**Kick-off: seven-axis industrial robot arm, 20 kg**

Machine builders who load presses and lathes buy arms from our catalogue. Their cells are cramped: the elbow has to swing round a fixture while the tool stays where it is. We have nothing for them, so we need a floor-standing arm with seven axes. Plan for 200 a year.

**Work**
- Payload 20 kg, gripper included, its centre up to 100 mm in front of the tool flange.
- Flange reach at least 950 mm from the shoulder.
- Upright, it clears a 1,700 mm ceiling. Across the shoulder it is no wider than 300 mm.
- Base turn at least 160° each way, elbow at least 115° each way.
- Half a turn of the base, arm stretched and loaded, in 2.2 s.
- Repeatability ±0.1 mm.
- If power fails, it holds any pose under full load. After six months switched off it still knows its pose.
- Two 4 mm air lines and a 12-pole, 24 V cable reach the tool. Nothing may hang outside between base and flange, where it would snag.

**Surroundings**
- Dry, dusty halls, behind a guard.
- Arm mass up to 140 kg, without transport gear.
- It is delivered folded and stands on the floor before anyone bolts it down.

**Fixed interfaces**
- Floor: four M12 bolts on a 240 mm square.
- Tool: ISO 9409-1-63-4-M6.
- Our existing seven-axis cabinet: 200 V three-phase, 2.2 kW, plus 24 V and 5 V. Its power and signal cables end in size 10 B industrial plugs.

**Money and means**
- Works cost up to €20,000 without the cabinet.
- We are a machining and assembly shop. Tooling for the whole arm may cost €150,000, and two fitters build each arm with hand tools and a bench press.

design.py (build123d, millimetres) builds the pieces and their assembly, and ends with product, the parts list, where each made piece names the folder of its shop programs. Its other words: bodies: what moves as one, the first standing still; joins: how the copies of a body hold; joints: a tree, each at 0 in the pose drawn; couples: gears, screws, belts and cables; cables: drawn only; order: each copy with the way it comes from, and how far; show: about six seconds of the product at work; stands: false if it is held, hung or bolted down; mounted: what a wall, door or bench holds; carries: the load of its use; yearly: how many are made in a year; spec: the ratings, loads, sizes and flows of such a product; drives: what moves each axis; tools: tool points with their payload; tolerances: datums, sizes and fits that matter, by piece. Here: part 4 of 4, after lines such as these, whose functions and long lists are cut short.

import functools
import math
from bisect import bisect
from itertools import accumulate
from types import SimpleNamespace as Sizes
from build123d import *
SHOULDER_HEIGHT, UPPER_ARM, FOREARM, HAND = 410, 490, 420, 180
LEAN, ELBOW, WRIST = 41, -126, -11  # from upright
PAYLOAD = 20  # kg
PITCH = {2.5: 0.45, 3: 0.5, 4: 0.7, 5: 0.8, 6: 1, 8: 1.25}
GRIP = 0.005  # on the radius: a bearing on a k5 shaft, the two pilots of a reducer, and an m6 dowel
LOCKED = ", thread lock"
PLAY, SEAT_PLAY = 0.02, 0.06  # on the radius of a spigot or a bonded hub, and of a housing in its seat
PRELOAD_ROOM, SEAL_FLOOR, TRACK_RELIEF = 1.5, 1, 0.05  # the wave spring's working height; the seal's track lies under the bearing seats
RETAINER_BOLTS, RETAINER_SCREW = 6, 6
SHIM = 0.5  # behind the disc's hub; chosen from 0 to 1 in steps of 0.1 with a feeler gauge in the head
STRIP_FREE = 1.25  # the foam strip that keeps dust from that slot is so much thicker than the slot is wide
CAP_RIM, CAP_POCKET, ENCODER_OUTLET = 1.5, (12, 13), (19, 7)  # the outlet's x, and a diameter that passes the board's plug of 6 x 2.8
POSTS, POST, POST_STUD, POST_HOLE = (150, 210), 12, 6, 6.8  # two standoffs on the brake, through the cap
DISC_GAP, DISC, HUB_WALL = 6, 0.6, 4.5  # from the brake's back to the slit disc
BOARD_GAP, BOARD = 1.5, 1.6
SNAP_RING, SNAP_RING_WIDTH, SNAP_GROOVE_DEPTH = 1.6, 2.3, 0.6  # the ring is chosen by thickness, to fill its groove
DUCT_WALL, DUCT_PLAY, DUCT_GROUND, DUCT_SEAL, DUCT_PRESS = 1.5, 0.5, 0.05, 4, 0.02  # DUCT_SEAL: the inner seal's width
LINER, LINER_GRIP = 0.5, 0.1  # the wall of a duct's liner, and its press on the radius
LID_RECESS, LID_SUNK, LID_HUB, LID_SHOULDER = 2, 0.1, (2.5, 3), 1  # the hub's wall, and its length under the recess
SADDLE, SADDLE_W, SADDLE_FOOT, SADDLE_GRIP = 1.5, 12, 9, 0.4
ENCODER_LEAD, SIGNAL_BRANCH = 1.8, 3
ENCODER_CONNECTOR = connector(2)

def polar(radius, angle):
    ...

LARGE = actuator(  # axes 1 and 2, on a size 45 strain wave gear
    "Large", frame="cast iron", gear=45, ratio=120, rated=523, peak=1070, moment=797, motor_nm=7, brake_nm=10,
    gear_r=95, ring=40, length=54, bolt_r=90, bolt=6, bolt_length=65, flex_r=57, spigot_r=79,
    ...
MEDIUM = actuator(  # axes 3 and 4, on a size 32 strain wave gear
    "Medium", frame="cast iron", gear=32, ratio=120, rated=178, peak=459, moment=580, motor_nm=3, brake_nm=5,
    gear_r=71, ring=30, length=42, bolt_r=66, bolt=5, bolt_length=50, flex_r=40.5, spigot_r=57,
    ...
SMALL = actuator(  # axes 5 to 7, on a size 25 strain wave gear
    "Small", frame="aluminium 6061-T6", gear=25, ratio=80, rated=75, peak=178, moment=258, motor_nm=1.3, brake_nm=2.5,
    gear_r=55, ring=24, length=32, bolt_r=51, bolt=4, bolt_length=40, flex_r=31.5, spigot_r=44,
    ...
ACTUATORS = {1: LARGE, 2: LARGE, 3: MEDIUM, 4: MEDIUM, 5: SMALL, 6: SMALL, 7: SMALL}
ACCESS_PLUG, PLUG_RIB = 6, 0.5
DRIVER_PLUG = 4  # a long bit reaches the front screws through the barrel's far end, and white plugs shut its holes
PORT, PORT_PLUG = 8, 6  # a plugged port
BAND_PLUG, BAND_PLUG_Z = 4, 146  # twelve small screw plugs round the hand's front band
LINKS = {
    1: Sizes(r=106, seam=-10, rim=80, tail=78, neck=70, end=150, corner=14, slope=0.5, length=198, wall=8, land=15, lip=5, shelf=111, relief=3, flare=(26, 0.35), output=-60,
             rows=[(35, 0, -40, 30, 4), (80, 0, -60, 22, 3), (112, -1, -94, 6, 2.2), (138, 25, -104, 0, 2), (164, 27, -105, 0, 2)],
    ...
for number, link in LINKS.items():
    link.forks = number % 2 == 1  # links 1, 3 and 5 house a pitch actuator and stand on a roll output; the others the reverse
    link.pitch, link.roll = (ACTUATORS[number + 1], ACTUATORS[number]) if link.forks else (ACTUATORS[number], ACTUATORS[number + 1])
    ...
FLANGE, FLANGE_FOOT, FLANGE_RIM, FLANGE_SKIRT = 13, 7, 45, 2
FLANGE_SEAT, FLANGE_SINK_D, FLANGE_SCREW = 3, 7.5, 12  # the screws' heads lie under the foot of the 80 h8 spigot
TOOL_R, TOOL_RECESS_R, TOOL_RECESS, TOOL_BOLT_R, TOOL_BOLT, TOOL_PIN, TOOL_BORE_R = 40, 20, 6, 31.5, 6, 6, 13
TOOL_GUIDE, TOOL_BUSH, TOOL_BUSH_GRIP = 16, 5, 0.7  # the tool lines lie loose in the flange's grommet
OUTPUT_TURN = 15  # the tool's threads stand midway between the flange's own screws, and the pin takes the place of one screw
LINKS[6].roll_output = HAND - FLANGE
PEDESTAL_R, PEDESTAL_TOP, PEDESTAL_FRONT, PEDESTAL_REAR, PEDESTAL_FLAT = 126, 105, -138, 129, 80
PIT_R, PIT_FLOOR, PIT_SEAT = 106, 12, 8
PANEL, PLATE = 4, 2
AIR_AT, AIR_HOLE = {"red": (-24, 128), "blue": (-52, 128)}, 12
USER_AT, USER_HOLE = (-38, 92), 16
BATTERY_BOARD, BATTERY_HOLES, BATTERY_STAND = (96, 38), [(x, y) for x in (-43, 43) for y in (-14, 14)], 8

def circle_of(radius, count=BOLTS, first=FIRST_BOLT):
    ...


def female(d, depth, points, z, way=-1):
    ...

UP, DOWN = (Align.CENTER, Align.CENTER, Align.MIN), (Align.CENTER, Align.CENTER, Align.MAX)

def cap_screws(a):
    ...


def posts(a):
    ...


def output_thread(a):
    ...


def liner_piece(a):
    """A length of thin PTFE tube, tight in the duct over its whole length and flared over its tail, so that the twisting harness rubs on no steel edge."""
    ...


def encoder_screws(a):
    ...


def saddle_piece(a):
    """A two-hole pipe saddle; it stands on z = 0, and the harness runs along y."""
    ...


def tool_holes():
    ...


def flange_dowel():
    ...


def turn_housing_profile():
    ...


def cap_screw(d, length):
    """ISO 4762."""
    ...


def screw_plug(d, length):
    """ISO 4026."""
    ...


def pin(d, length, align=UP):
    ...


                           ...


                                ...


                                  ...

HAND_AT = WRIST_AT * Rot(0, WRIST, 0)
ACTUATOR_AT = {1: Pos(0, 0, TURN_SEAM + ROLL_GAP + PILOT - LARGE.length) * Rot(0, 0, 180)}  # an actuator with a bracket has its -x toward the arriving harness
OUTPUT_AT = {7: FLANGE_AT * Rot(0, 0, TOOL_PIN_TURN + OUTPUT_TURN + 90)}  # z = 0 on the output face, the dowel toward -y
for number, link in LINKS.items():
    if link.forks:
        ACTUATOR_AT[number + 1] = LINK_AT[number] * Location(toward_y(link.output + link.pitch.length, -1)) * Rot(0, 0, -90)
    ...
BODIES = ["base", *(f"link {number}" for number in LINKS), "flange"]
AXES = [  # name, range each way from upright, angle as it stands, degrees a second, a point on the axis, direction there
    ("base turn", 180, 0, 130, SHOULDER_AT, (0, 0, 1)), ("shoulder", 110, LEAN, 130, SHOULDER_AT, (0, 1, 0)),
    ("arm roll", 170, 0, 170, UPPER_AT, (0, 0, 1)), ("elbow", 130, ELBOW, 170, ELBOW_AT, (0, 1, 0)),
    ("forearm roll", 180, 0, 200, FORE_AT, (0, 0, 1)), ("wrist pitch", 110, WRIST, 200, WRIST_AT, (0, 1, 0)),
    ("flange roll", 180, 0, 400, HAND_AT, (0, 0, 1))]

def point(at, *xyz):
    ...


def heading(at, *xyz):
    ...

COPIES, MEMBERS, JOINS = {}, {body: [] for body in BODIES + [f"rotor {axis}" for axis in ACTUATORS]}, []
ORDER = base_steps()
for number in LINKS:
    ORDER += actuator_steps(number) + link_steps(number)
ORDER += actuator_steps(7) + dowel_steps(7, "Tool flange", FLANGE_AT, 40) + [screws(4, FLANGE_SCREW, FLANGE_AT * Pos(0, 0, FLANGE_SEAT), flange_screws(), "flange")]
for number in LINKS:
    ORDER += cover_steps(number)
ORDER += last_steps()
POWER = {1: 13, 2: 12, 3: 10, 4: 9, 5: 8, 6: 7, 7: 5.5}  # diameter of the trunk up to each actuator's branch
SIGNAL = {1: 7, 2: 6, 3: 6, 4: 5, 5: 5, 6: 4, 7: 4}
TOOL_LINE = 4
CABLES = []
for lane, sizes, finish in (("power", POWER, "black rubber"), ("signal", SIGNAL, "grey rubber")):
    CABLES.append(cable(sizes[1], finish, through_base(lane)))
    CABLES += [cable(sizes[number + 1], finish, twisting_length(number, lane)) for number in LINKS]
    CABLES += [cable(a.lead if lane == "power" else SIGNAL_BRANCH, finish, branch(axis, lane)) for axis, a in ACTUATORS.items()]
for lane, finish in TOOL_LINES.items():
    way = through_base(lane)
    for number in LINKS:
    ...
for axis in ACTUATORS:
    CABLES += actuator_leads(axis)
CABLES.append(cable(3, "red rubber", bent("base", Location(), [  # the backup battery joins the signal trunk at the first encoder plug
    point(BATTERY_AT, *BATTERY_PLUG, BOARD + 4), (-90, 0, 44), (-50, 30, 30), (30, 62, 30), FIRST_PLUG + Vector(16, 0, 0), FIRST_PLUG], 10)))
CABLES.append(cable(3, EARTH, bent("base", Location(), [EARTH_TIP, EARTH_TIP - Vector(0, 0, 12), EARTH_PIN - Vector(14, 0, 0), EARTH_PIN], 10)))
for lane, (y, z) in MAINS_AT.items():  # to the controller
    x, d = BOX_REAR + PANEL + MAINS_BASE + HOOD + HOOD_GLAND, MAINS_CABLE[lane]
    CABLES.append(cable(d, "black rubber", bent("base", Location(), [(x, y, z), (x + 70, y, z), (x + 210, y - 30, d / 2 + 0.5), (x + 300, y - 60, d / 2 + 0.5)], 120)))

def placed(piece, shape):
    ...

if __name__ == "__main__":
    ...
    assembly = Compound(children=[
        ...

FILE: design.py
        *placed("Small duct lid", make_small_duct_lid()),  # Small duct lid
        *placed("Small duct liner", liner_piece(SMALL)),  # Small duct liner
        *placed("Small harness clamp", make_small_harness_clamp()),  # Small harness clamp
        *placed("Small harness bracket", make_small_harness_bracket()),  # Small harness bracket
        *placed("Small harness saddle", saddle_piece(SMALL)),  # Small harness saddle
        *placed("Screw M4x8, thread lock", cap_screw(4, 8)),  # Screw M4x8, thread lock
        *placed("Screw M3x5, thread lock", cap_screw(3, 5)),  # Screw M3x5, thread lock
        *placed("Screw M3x6, thread lock", cap_screw(3, 6)),  # Screw M3x6, thread lock
        *placed("Screw M6x16, thread lock", cap_screw(6, 16)),  # Screw M6x16, thread lock
        *placed("Screw M6x20, thread lock", cap_screw(6, 20)),  # Screw M6x20, thread lock
        *placed("Screw M4x8", cap_screw(4, 8)),  # Screw M4x8
        *placed("Screw M4x10", cap_screw(4, 10)),  # Screw M4x10
        *placed("Set screw M3x4, thread lock", pin(3, 4, DOWN)),  # Set screw M3x4, thread lock
        *placed("Screw M3x25, thread lock", cap_screw(3, 25)),  # Screw M3x25, thread lock
        *placed("Screw M2.5x6, thread lock", cap_screw(2.5, 6)),  # Screw M2.5x6, thread lock
        *placed("Screw M3x8, thread lock", cap_screw(3, 8)),  # Screw M3x8, thread lock
        *placed("Screw M6x65, thread lock", cap_screw(6, 65)),  # Screw M6x65, thread lock
        *placed("Screw M8x25, thread lock", cap_screw(8, 25)),  # Screw M8x25, thread lock
        *placed("Screw M3x20, thread lock", cap_screw(3, 20)),  # Screw M3x20, thread lock
        *placed("Screw M5x50, thread lock", cap_screw(5, 50)),  # Screw M5x50, thread lock
        *placed("Screw M5x20, thread lock", cap_screw(5, 20)),  # Screw M5x20, thread lock
        *placed("Screw M3x16, thread lock", cap_screw(3, 16)),  # Screw M3x16, thread lock
        *placed("Screw M4x40, thread lock", cap_screw(4, 40)),  # Screw M4x40, thread lock
        *placed("Screw M4x16, thread lock", cap_screw(4, 16)),  # Screw M4x16, thread lock
        *placed("Screw M4x12, thread lock", cap_screw(4, 12)),  # Screw M4x12, thread lock
        *placed("Screw M4x12", cap_screw(4, 12)),  # Screw M4x12
        *placed("Screw plug, thread lock", screw_plug(PORT, PORT_PLUG)),  # Screw plug, thread lock
        *placed("Band plug, thread lock", screw_plug(BAND_PLUG, BAND_PLUG)),  # Band plug, thread lock
        *placed("Screw M8x20", cap_screw(8, 20)),  # Screw M8x20
    ])


# ================================================================ The product
def made(name, material, finish, **more):
    return {name: {"folder": name.lower().replace(" ", "_"), "material": material, "finish": finish, **more}}


def bought(name, what, material, finish, grams, **more):
    return {name: {"bought": what, "material": material, "finish": finish, "grams": grams, **more}}


def actuator_pieces(a):
    n, g, section = a.name, a.grams, a.bearing_r - a.shaft_r
    gear = f"strain wave reducer, hollow hat unit {a.gear}, {a.ratio} to 1, {GEAR_RATED[a.gear]} N m, with lip seal and crossed roller bearing for {a.moment} N m"
    motor = f"frameless AC servo motor {2 * a.stator_r} x {a.stack}, 200 V, {a.motor_nm} N m, leads of {a.copper:g} mm2"
    brake = f"spring-applied hollow brake {a.brake_nm} N m, 24 V, splined hub, bore {2 * a.tail_r:g}"
    bearing = f"thin section ball bearing {a.bearing}-2Z C3, {2 * a.shaft_r:g} x {2 * a.bearing_r:g} x {a.bearing_w}"
    rear = f"thin section ball bearing {a.rear_bearing}-2Z C3, {2 * a.tail_r:g} x {2 * a.rear_r:g} x {a.bearing_w}"
    thick, wide, waves = a.spring
    poles = f"keyed latching connector, 2 x 3 poles at {a.connector.pitch:g} mm, 400 V, {a.amps} A"
    weight = round(0.028 * a.shaft_r * section * a.bearing_w, 1)
    return {
        **made(f"{n} frame", a.frame, "aluminium" if a is SMALL else "cast iron"),
        **made(f"{n} shaft", "alloy steel 42CrMo4", "bright steel"), **made(f"{n} yoke", "steel C45", "grey steel"), **made(f"{n} disc hub", "aluminium 6061-T6", "aluminium"),
        **made(f"{n} rear cap", "PBT-GF30 V0", "black plastic"), **made(f"{n} duct", "steel C45", "chrome"), **made(f"{n} duct lid", "steel C45", "grey steel"),
        **made(f"{n} harness clamp", "stainless steel 304", "stainless steel"), **made(f"{n} harness bracket", "stainless steel 304", "stainless steel"),
        **made(f"{n} retaining ring", "spring steel", "blackened steel"), **made(f"{n} link washer", "spring steel", "blackened steel"),
        **bought(f"{n} reducer flexspline", gear, "alloy steel", "white paint" if a is SMALL else "grey steel", g.housing),
        **bought(f"{n} reducer output", gear, "bearing steel", "bright steel", g.output, threads=female(a.out_bolt, output_thread(a), circle_of(a.out_bolt_r), a.length)),
        **bought(f"{n} wave generator", gear, "bearing steel", "bright steel", g.wave),
        **bought(f"{n} motor stator", motor, "laminated silicon steel", "steel", g.stack), **bought(f"{n} motor windings", motor, "copper, potted", "copper", g.windings),
        **bought(f"{n} motor rotor", motor, "neodymium magnets", "nickel", g.magnets),
        **bought(f"{n} brake core", brake, "mild steel S235", "zinc steel", g.core,
                 threads=female(3, 5.5, [*cap_screws(a), a.earth_at], a.core, 1) + female(3, POST_STUD + 1, posts(a), a.core, 1) + female(2.5, 6, encoder_screws(a), a.core - BOARD_GAP, 1)),
        **bought(f"{n} brake coil", brake, "copper, potted", "copper", g.coil), **bought(f"{n} brake armature", brake, "steel C45", "grey steel", g.armature),
        **bought(f"{n} brake lining", brake, "steel disc with moulded linings", "blackened steel", g.lining), **bought(f"{n} brake hub", brake, "steel C45", "grey steel", g.hub),
        **bought(f"{n} bearing outer ring", bearing, "bearing steel", "bright steel", weight), **bought(f"{n} bearing inner ring", bearing, "bearing steel", "bright steel", weight / 2),
        **bought(f"{n} rear bearing outer ring", rear, "bearing steel", "bright steel", round(0.8 * weight, 1)),
        **bought(f"{n} rear bearing inner ring", rear, "bearing steel", "bright steel", round(0.4 * weight, 1)),
        **bought(f"{n} oil seal", f"rotary shaft seal {2 * a.shaft_r:g} x {2 * a.seal_r:g} x {a.seal_w}, FKM", "rubber FKM", "brown rubber", round(weight / 4)),
        **bought(f"{n} duct seal", f"rotary shaft seal {2 * a.duct_r:g} x {2 * a.duct_seal_r:g} x {DUCT_SEAL}, FKM", "rubber FKM", "brown rubber", round(a.duct_r / 5)),
        **bought(f"{n} duct liner", f"thin-walled PTFE tube {2 * (a.duct_r - DUCT_WALL):g} x {LINER}", "PTFE", "white plastic", round(0.0069 * LINER * 2 * (a.duct_r - 2) * (a.length - a.rear)), flexible=True),
        **bought(f"{n} wave spring", f"wave spring for a bearing of {2 * a.rear_r:g}, {waves} waves of {wide} x {thick}, {a.preload} N at {PRELOAD_ROOM}, free height {2 * PRELOAD_ROOM:g}", "spring steel", "blackened steel",
                 round(0.046 * a.rear_r * wide * thick, 1), flexible=True),
        **bought(f"{n} harness saddle", f"two-hole pipe saddle {2 * a.saddle_r:g} x {SADDLE_W}", "stainless steel 304", "stainless steel", round(a.saddle_r)),
        **bought(f"{n} shim", f"shim ring {2 * a.end_r:g} x {2 * a.shim_r:g} x {SHIM}, steel, DIN 988", "spring steel", "bright steel", round(0.025 * SHIM * (a.shim_r ** 2 - a.end_r ** 2), 1)),
        **bought(f"{n} lead strip", f"self-adhesive closed-cell EPDM foam strip, {STRIP_FREE * a.lead_slot:g} thick, cut to length", "foam", "black rubber", round(a.brake / 30, 1)),
        **bought(f"{n} snap ring", f"flat snap ring for a shaft, SW {2 * a.shaft_r:g} x {SNAP_RING}, graded in steps of 0.05", "spring steel", "blackened steel", round(a.shaft_r / 6, 1), flexible=True),
        **bought(f"{n} key", f"parallel key DIN 6885 A {a.key} x {a.key} x {a.key_length}", "steel C45", "bright steel", round(a.key ** 2 * a.key_length * 0.0075, 1)),
        **bought(f"{n} encoder disc", f"optical encoder slit disc {2 * a.disc_r:g}, absolute, 17 bit", "stainless steel 304", "stainless steel", round(a.disc_r / 5.5, 1)),
        **bought(f"{n} socket", f"{poles}, snap-in socket", "PA6 V0", "white plastic", 4), **bought(f"{n} harness plug", f"{poles}, plug with strain relief", "PA6 V0", "blue plastic", 3),
        f"{n} dowel": {"bought": f"ISO2338 {a.dowel}x{a.dowel_length}"}}


GEAR_RATED = {45: 523, 32: 178, 25: 82}
WHITE = "#f0efea paint"
ENCODER_POLES = f"keyed latching connector, 2 x 3 poles at {ENCODER_CONNECTOR.pitch:g} mm, 100 V, 3 A"
MAINS_HOUSING, MAINS_HOOD = "industrial connector size 10 B, bulkhead housing with two locking levers and strain relief frame", "industrial connector size 10 B, hood with gland"
PIECES = {
    **made("Base", "cast iron", WHITE), **made("Turn housing", "cast iron", WHITE), **made("Connector box", "aluminium A356", WHITE),
    **made("Connector panel", "mild steel S235", WHITE), **made("Front plate", "steel DC01", WHITE), **made("Hatch plate", "steel DC01", WHITE),
    **made("Near bracket", "structural steel S355", "#d9a012 paint"), **made("Far bracket", "structural steel S355", "#d9a012 paint"),
    **made("Tool flange", "steel C45", "#d9b310 zinc steel"), **made("Encoder board", "FR4", "green"), **made("Battery board", "FR4", "green"),
    **bought("Encoder head", "absolute optical encoder read head, 17 bit, SSI, 5 V, with a turn counter on 3.6 V backup", "PC", "black plastic", 1.5),
    **bought("Backup battery", "lithium cell ER6 3.6 V 2 Ah in its holder", "PA6", "purple plastic", 22),
    **bought("Standoff", f"hexagon standoff M3 x {BATTERY_STAND}, tapped through", "brass", "brass", 1.3, threads=female(3, BATTERY_STAND, [(0, 0)], BATTERY_STAND)),
    **bought("Controller socket", f"{MAINS_HOUSING}, 42 pins and earth, 250 V, 10 A, coded A", "aluminium A380", "light grey paint", 210),
    **bought("Controller plug", f"{MAINS_HOOD}, 42 sleeves and earth, 250 V, 10 A, coded A", "aluminium A380", "light grey paint", 260),
    **bought("Signal socket", f"{MAINS_HOUSING}, screened insert of 25 sleeves, 50 V, coded B", "aluminium A380", "light grey paint", 200),
    **bought("Signal plug", f"{MAINS_HOOD}, screened insert of 25 pins, 50 V, coded B", "aluminium A380", "light grey paint", 250),
    **bought("Encoder socket", f"{ENCODER_POLES}, snap-in socket", "PA6 V0", "black plastic", 1), **bought("Encoder harness plug", f"{ENCODER_POLES}, plug with strain relief", "PA6 V0", "black plastic", 1),
    **bought("Bracket post", f"hexagon standoff M3 x {POST}, with a stud of {POST_STUD}", "free-cutting steel", "zinc steel", 2.5,
             threads=[{"male": True, "d": 3, "pitch": PITCH[3], "from": [0, 0, 0], "to": [0, 0, -POST_STUD]}, *female(3, POST_STUD, [(0, 0)], POST)]),
    **bought("Air inlet", "bulkhead air fitting M12 x 1 for tube 4", "brass", "nickel", 18, threads=[{"male": True, "d": AIR_HOLE, "pitch": 1, "from": [0, 0, 0], "to": [0, 0, -PANEL - 9]}]),
    **bought("Air inlet nut", "panel nut M12 x 1", "brass", "nickel", 4, threads=[{"male": False, "d": AIR_HOLE, "pitch": 1, "from": [0, 0, 0], "to": [0, 0, 4]}]),
    **bought("Tool line socket", "circular connector M16, 12 poles", "brass", "nickel", 28, threads=[{"male": True, "d": USER_HOLE, "pitch": 1, "from": [0, 0, 0], "to": [0, 0, -PANEL - 9]}]),
    **bought("Tool line socket nut", "panel nut M16 x 1", "brass", "nickel", 6, threads=[{"male": False, "d": USER_HOLE, "pitch": 1, "from": [0, 0, 0], "to": [0, 0, 4]}]),
    **bought("Air coupler", "push-in coupler for tube 4", "PBT-GF30", "white plastic", 5), **bought("Tool plug", "circular cable plug, 12 poles", "brass", "nickel", 16),
    **bought("Earth terminal M3", "crimp ring terminal DIN 46234 3-1", "copper, tinned", "tin", 0.4),
    **bought("Earth terminal M4", "crimp ring terminal DIN 46234 4-2.5", "copper, tinned", "tin", 0.7),
    **bought("Flange bush", f"ribbed grommet for a hole of {2 * TOOL_BORE_R}, bore {TOOL_GUIDE}", "rubber NBR", "black rubber", 2),
    **bought("Outlet bush", f"slit sealing insert for a hole of {ENCODER_OUTLET[1]}, cable {ENCODER_LEAD}", "rubber NBR", "black rubber", 0.2),
    f"Button screw M2.5x{RETAINER_SCREW}{LOCKED}": {"bought": f"ISO7380 M2.5x{RETAINER_SCREW}"},
    f"Set screw M3x4{LOCKED}": {"bought": "ISO4026 M3x4"}, f"Screw plug{LOCKED}": {"bought": f"ISO4026 M{PORT}x{PORT_PLUG}", "finish": "zinc steel"},
    f"Band plug{LOCKED}": {"bought": f"ISO4026 M{BAND_PLUG}x{BAND_PLUG}", "finish": "zinc steel"},
    **{name: {"bought": name.removesuffix(LOCKED).replace("Screw", "ISO4762"), "finish": "zinc steel"} for name in COPIES if name.startswith("Screw M")}}
for a in (LARGE, MEDIUM, SMALL):  # the screws of reducers, links and flange
    for size in (f"M{a.bolt}x{a.bolt_length}", f"M{a.out_bolt}x{a.out_bolt_length}", f"M4x{FLANGE_SCREW}"):
        PIECES[f"Screw {size}{LOCKED}"] = {"bought": f"ISO4762 {size} 12.9 zinc flake", "finish": "zinc steel"}
for number in LINKS:
    PIECES |= made(f"Link {number}", "aluminium A356", WHITE)  # A356-T6
    PIECES |= made(f"Cover {number}", "PC-ABS V0", WHITE) | made(f"Gasket {number}", "foam", "light grey rubber")  # the foam is closed-cell EPDM
for link in (LINKS[1], LINKS[3], LINKS[5]):
    for name, d, length in (("Access", link.access, ACCESS_PLUG), ("Driver", link.driver, DRIVER_PLUG)):
        PIECES |= bought(f"{name} plug {d}", f"ribbed rubber plug for a hole of {d}, {length} long", "rubber NBR", "white rubber", round(d * d * length / 1000, 1))
for axis, a in ACTUATORS.items():
    grip = f"split multi-cable grommet, {POWER[axis]:g} + {SIGNAL[axis]} + 3 x {TOOL_LINE}"
    guide = f"split grommet, bore {2 * ACTUATORS[axis - 1].bush_r if axis > 1 else 2 * (a.saddle_r - 1):g}"
    PIECES |= bought(f"Harness bush {axis - 1}", guide if axis % 2 else grip, "rubber NBR", "black rubber", round(a.bush_r / 2))
for size in (LARGE, MEDIUM, SMALL):
    PIECES |= actuator_pieces(size)


def on_axis(axis, piece):
    """The copy of an actuator's piece on this axis."""
    a = ACTUATORS[axis]
    return f"{a.name} {piece}-{sum(ACTUATORS[k] is a for k in range(1, axis + 1))}"


JOINTS, COUPLES, DRIVES = [], [], []
for axis, (name, reach, angle, speed, at, way) in enumerate(AXES, 1):
    a, where = ACTUATORS[axis], {"on": BODIES[axis - 1], "at": point(OUTPUT_AT[axis], 0, 0, 0), "axis": heading(at, *way)}
    JOINTS.append({"name": name, "type": "hinge", "moves": BODIES[axis], "range": [-reach - angle, reach - angle], **where})
    JOINTS.append({"name": f"{name} rotor", "type": "hinge", "moves": f"rotor {axis}", **where, "at": point(ACTUATOR_AT[axis], 0, 0, a.clip_z - a.bearing_w / 2)})
    COUPLES.append({"follows": f"{name} rotor", "drive": name, "ratio": a.ratio + 1, "between": [on_axis(axis, "wave generator"), on_axis(axis, "reducer output")], "unit": True})
    DRIVES.append({"joint": name, "by": [on_axis(axis, "motor stator"), on_axis(axis, "motor rotor")], "rated": a.rated, "peak": a.peak, "speed": speed, "brake": True})


def link_tolerances(link):
    """The face, recess and dowel hole of the joint that drives the link are its datums. The next actuator's seat and shoulder are held to them,
    so that the two axes meet within 0.03 and stand square within 0.6 mrad."""
    p, q = link.pitch, link.roll
    if link.forks:
        depth = link.output + p.length + p.flange
        seat, shoulder, recess = [p.body_r, depth + 5, 0], [p.body_r + 2, depth, 0], [q.out_r + PLAY, 0, link.roll_output + 1]
        face, dowel = [0, q.eye_r + 2, link.roll_output], [0, q.out_bolt_r, link.roll_output - 3]
    else:
        depth = link.roll_output - q.length - q.flange
        seat, shoulder, recess = [q.body_r, 0, depth - 5], [q.body_r + 2, 0, depth], [p.out_r + PLAY, link.output - 1, 0]
        face, dowel = [0, link.output, p.eye_r + 2], [0, link.output + 3, p.out_bolt_r]
    return {"general": "ISO 2768-mK", "datums": [face, recess, dowel],
            "features": [{"at": recess, "size": "H8"}, {"at": seat, "size": "H8", "position": 0.05, "ra": 1.6}, {"at": shoulder, "place": 0.03},
                         {"at": dowel, "size": "H7", "position": 0.05}]}


def fit(r, z, size, ra=1.6, position=0.03, turn=180):
    """A round face about z, taken at an angle that misses holes and keyways."""
    return {"at": [round(v, 3) for v in (*polar(r, turn), z)], "size": size, "position": position, "ra": ra}


def level(r, z, place=0.05):
    return {"at": [-r, 0, z], "place": place}


def drawing(face, register, *features):
    """face: radius and z of the face that the piece seats on; register: the fit that centres it."""
    return {"general": "ISO 2768-mK", "datums": [[-face[0], 0, face[1]], register["at"]],
            "features": [{word: value for word, value in register.items() if word != "position"}, *features]}


def actuator_tolerances(a):
    """Most faces that are drawn with their play or grip have an even band round the size as drawn.
    Spigot and collar are j6 and k5 in the H6 bores of the reducer. With the front seat and the run-outs here, the wave generator lies within 0.025 of the gear's centre
    by the root of the squares (0.06 with all at their worst), and a dial gauge checks every one. The iron frames are ground; the small one is fine-turned,
    and its closer fits leave room for the wider position of its spigot."""
    seat, duct = a.shaft_r + GRIP, a.duct_r - DUCT_GROUND
    return {
        f"{a.name} frame": drawing(
            (a.seal_r + 0.6, a.front_z), fit(a.bearing_r, a.clip_z - 3, "JS6"), fit(a.rear_r, a.lip + 3, "H7"), fit(a.seal_r, a.seal_z + 2, "H8"),
            fit(a.stator_r + PLAY, a.stack_top - 5, "H7"), fit(a.spigot_r + GRIP, 0.7, "js6", 0.8, 0.025 if a is SMALL else 0.01), fit(a.body_r - SEAT_PLAY, -a.flange - 5, "js7"),
            level(a.spigot_r + 2, 0), level(a.gear_r - 1.5, -a.flange), level(a.body_r - 2, a.frame_end), level(a.rear_r - 1, a.seal_z - SEAL_FLOOR), level(a.hub_r - 1, a.hub_end)),
        f"{a.name} shaft": drawing(
            (a.collar_r - 1, a.clip_z), fit(seat, a.clip_z - 3, "js5", 0.4), fit(a.tail_r + GRIP, a.lip + 3, "js5", 0.4, 0.01), fit(a.shaft_r - TRACK_RELIEF, a.seal_z + 2, "h9", 0.4),
            fit(a.collar_r + GRIP, a.shaft_end - 1, "js5", 0.8, 0.01), fit(a.tail_r - PLAY, a.stack_top - a.stack, "js6", 0.8), fit(a.end_r - PLAY, a.set_screw_z, "js6", 0.8, 0.01),
            fit(a.duct_seal_r, a.shaft_end - 2, "H8", position=0.05), level(a.collar_r - 1, a.shaft_end), level(a.end_r + 0.5, a.disc_hub), level(a.tail_r + 1, a.spring_z)),
        f"{a.name} yoke": drawing((a.shaft_r, a.lip), fit(a.tail_r, a.stack_top - a.stack, "H7"), fit(a.yoke_r - PLAY, a.stack_top - 5, "h7")),
        f"{a.name} disc hub": drawing((a.shaft_r, a.disc_hub - SHIM), fit(a.end_r, a.set_screw_z, "H7"), fit(a.shaft_r + 2, a.core - DISC_GAP - 0.5, "h7"), level(a.shaft_r + 3, a.core - DISC_GAP)),
        f"{a.name} duct": drawing((a.duct_r - 1, a.length - LID_SHOULDER), fit(duct, a.shaft_end - 2, "js6", 0.4)),
        f"{a.name} duct lid": drawing((a.lid_r - 2, a.length - LID_RECESS), fit(a.lid_r - PLAY, a.length - 1, "h7"), fit(duct - DUCT_PRESS, a.length - LID_RECESS - 1, "js7"),
                                     level(a.lid_r - 2, a.length - LID_SUNK))}


TURN_SHOULDER, TOOL_PIN_AT = turn_housing_profile()[2], [round(v, 3) for v in tool_holes()[1]]
TOLERANCES = {f"Link {number}": link_tolerances(link) for number, link in LINKS.items()} | actuator_tolerances(LARGE) | actuator_tolerances(MEDIUM) | actuator_tolerances(SMALL) | {
    "Base": drawing((PIT_R + 5, PEDESTAL_TOP), fit(PIT_R, PEDESTAL_TOP - 4, "H8")),
    "Turn housing": drawing((PIT_R + 5, PEDESTAL_TOP), fit(PIT_R - SEAT_PLAY, PEDESTAL_TOP - 3, "js7"), fit(LARGE.body_r, TURN_SHOULDER - 5, "H8", position=0.05),
                            level(LARGE.body_r + 2, TURN_SHOULDER, 0.1)),
    "Tool flange": drawing((TOOL_RECESS_R, 0), fit(SMALL.out_r + PLAY, -0.7, "H7"), fit(TOOL_R, FLANGE - 3, "h8", turn=180 + OUTPUT_TURN), fit(TOOL_RECESS_R, FLANGE - 3, "H7"),
                           {"at": [*TOOL_PIN_AT, FLANGE - 3], "size": "H7", "position": 0.05}, {"at": [*(round(v, 3) for v in flange_dowel()), 3], "size": "H7", "position": 0.05})}

product = {
    "name": "Seven-axis industrial robot arm, 20 kg",
    "yearly": 200,
    "pieces": PIECES,
    "bodies": MEMBERS,
    "joins": JOINS,  # the reducers are greased, and liquid sealant closes their flanges and the base's plates
    "joints": JOINTS,
    "couples": COUPLES,
    "drives": DRIVES,
    "tools": [{"on": "Tool flange-1", "at": point(HAND_AT, 0, 0, HAND), "payload_kg": PAYLOAD}],
    "carries": [{"on": ["Tool flange-1"], "newtons": round(9.81 * PAYLOAD)}],
    # The controller stands in its own cabinet, with the fuses, the servo amplifiers and the two-channel stop circuit, which cuts the motor rails and drops the brakes.
    # Motor rails: 200 V three-phase, one amplifier an axis; 7.4 A (12.5 A peak) on axes 1 and 2, 4.2 A (7 A) on 3 and 4, 2.8 A (6.6 A) on 5 to 7.
    #   Power connector (two contacts a phase on axes 1 and 2), black trunk and branch, the actuator's own plug and socket (three phases, earth, brake), orange lead to the windings.
    #   Phases and earth are 1 mm2 on axes 1 and 2 (7.4 A a mm2) and 0.5 on the others (8.4 at most); the brake pairs are 0.25.
    # Earth: the power connector's own contact, a green-yellow lead to the box's earth screw, and the black trunk to each socket, from which a green-yellow wire
    #   goes to the brake core's earth screw. Core, frame and link are bolted on bare faces, so that no earth path crosses a bearing but that of the tool flange.
    # Brake rail: 24 V, 4 A in all, one relay output an axis. Power connector, black trunk and branch, plug and socket, yellow lead to the coil.
    # Encoder rail: 5 V, 1 A (seven boards draw 0.49), with an RS-485 pair an axis to the controller's inputs. Signal connector, grey trunk and branch, encoder plug and socket, grey lead to the board.
    #   A sense pair holds it at 5 V at the signal connector; the trunk's 0.5 mm2 and the board's MOSFET drop under 0.1 V, so every head has 4.9 V.
    #   The signal connector has the other gender and another coding than the power connector, and no housing holds both 200 V and the encoder's wires.
    # Backup rail: 3.6 V, 20 uA for each head's turn counter, from the battery board by the red lead to the first encoder plug, and on in the grey trunk.
    # Tool lines: two air tubes and a cable of 12 poles, 24 V 0.5 A, from the panel through all seven ducts and out of the flange.
    "cables": CABLES,
    "order": ORDER,
    "show": [
        {"move": {"shoulder": -LEAN, "elbow": -ELBOW, "wrist pitch": -WRIST}, "seconds": 1.2},
        {"move": {"base turn": 60, "shoulder": -75, "elbow": 50, "wrist pitch": -59, "flange roll": 90}, "seconds": 1},
        {"move": {"base turn": -125, "shoulder": -60, "arm roll": 55, "elbow": 45, "forearm roll": -60, "flange roll": -95}, "seconds": 2.3},
        {"move": {"shoulder": -85, "elbow": 62, "wrist pitch": -70}, "seconds": 0.5},
        {"move": {name: 0 for name, *rest in AXES}, "seconds": 1.6}],
    "tolerances": TOLERANCES,
    "stands": False,
    "mounted": ["Base-1"],
    "spec": {"grams": 126200, "volts": 200, "watts": 2200,  # 120 kg for the arm, and its two transport brackets
             "mates": [["Tool flange-1", "PCD 63"], ["Base-1", "holes 240"]]},
}
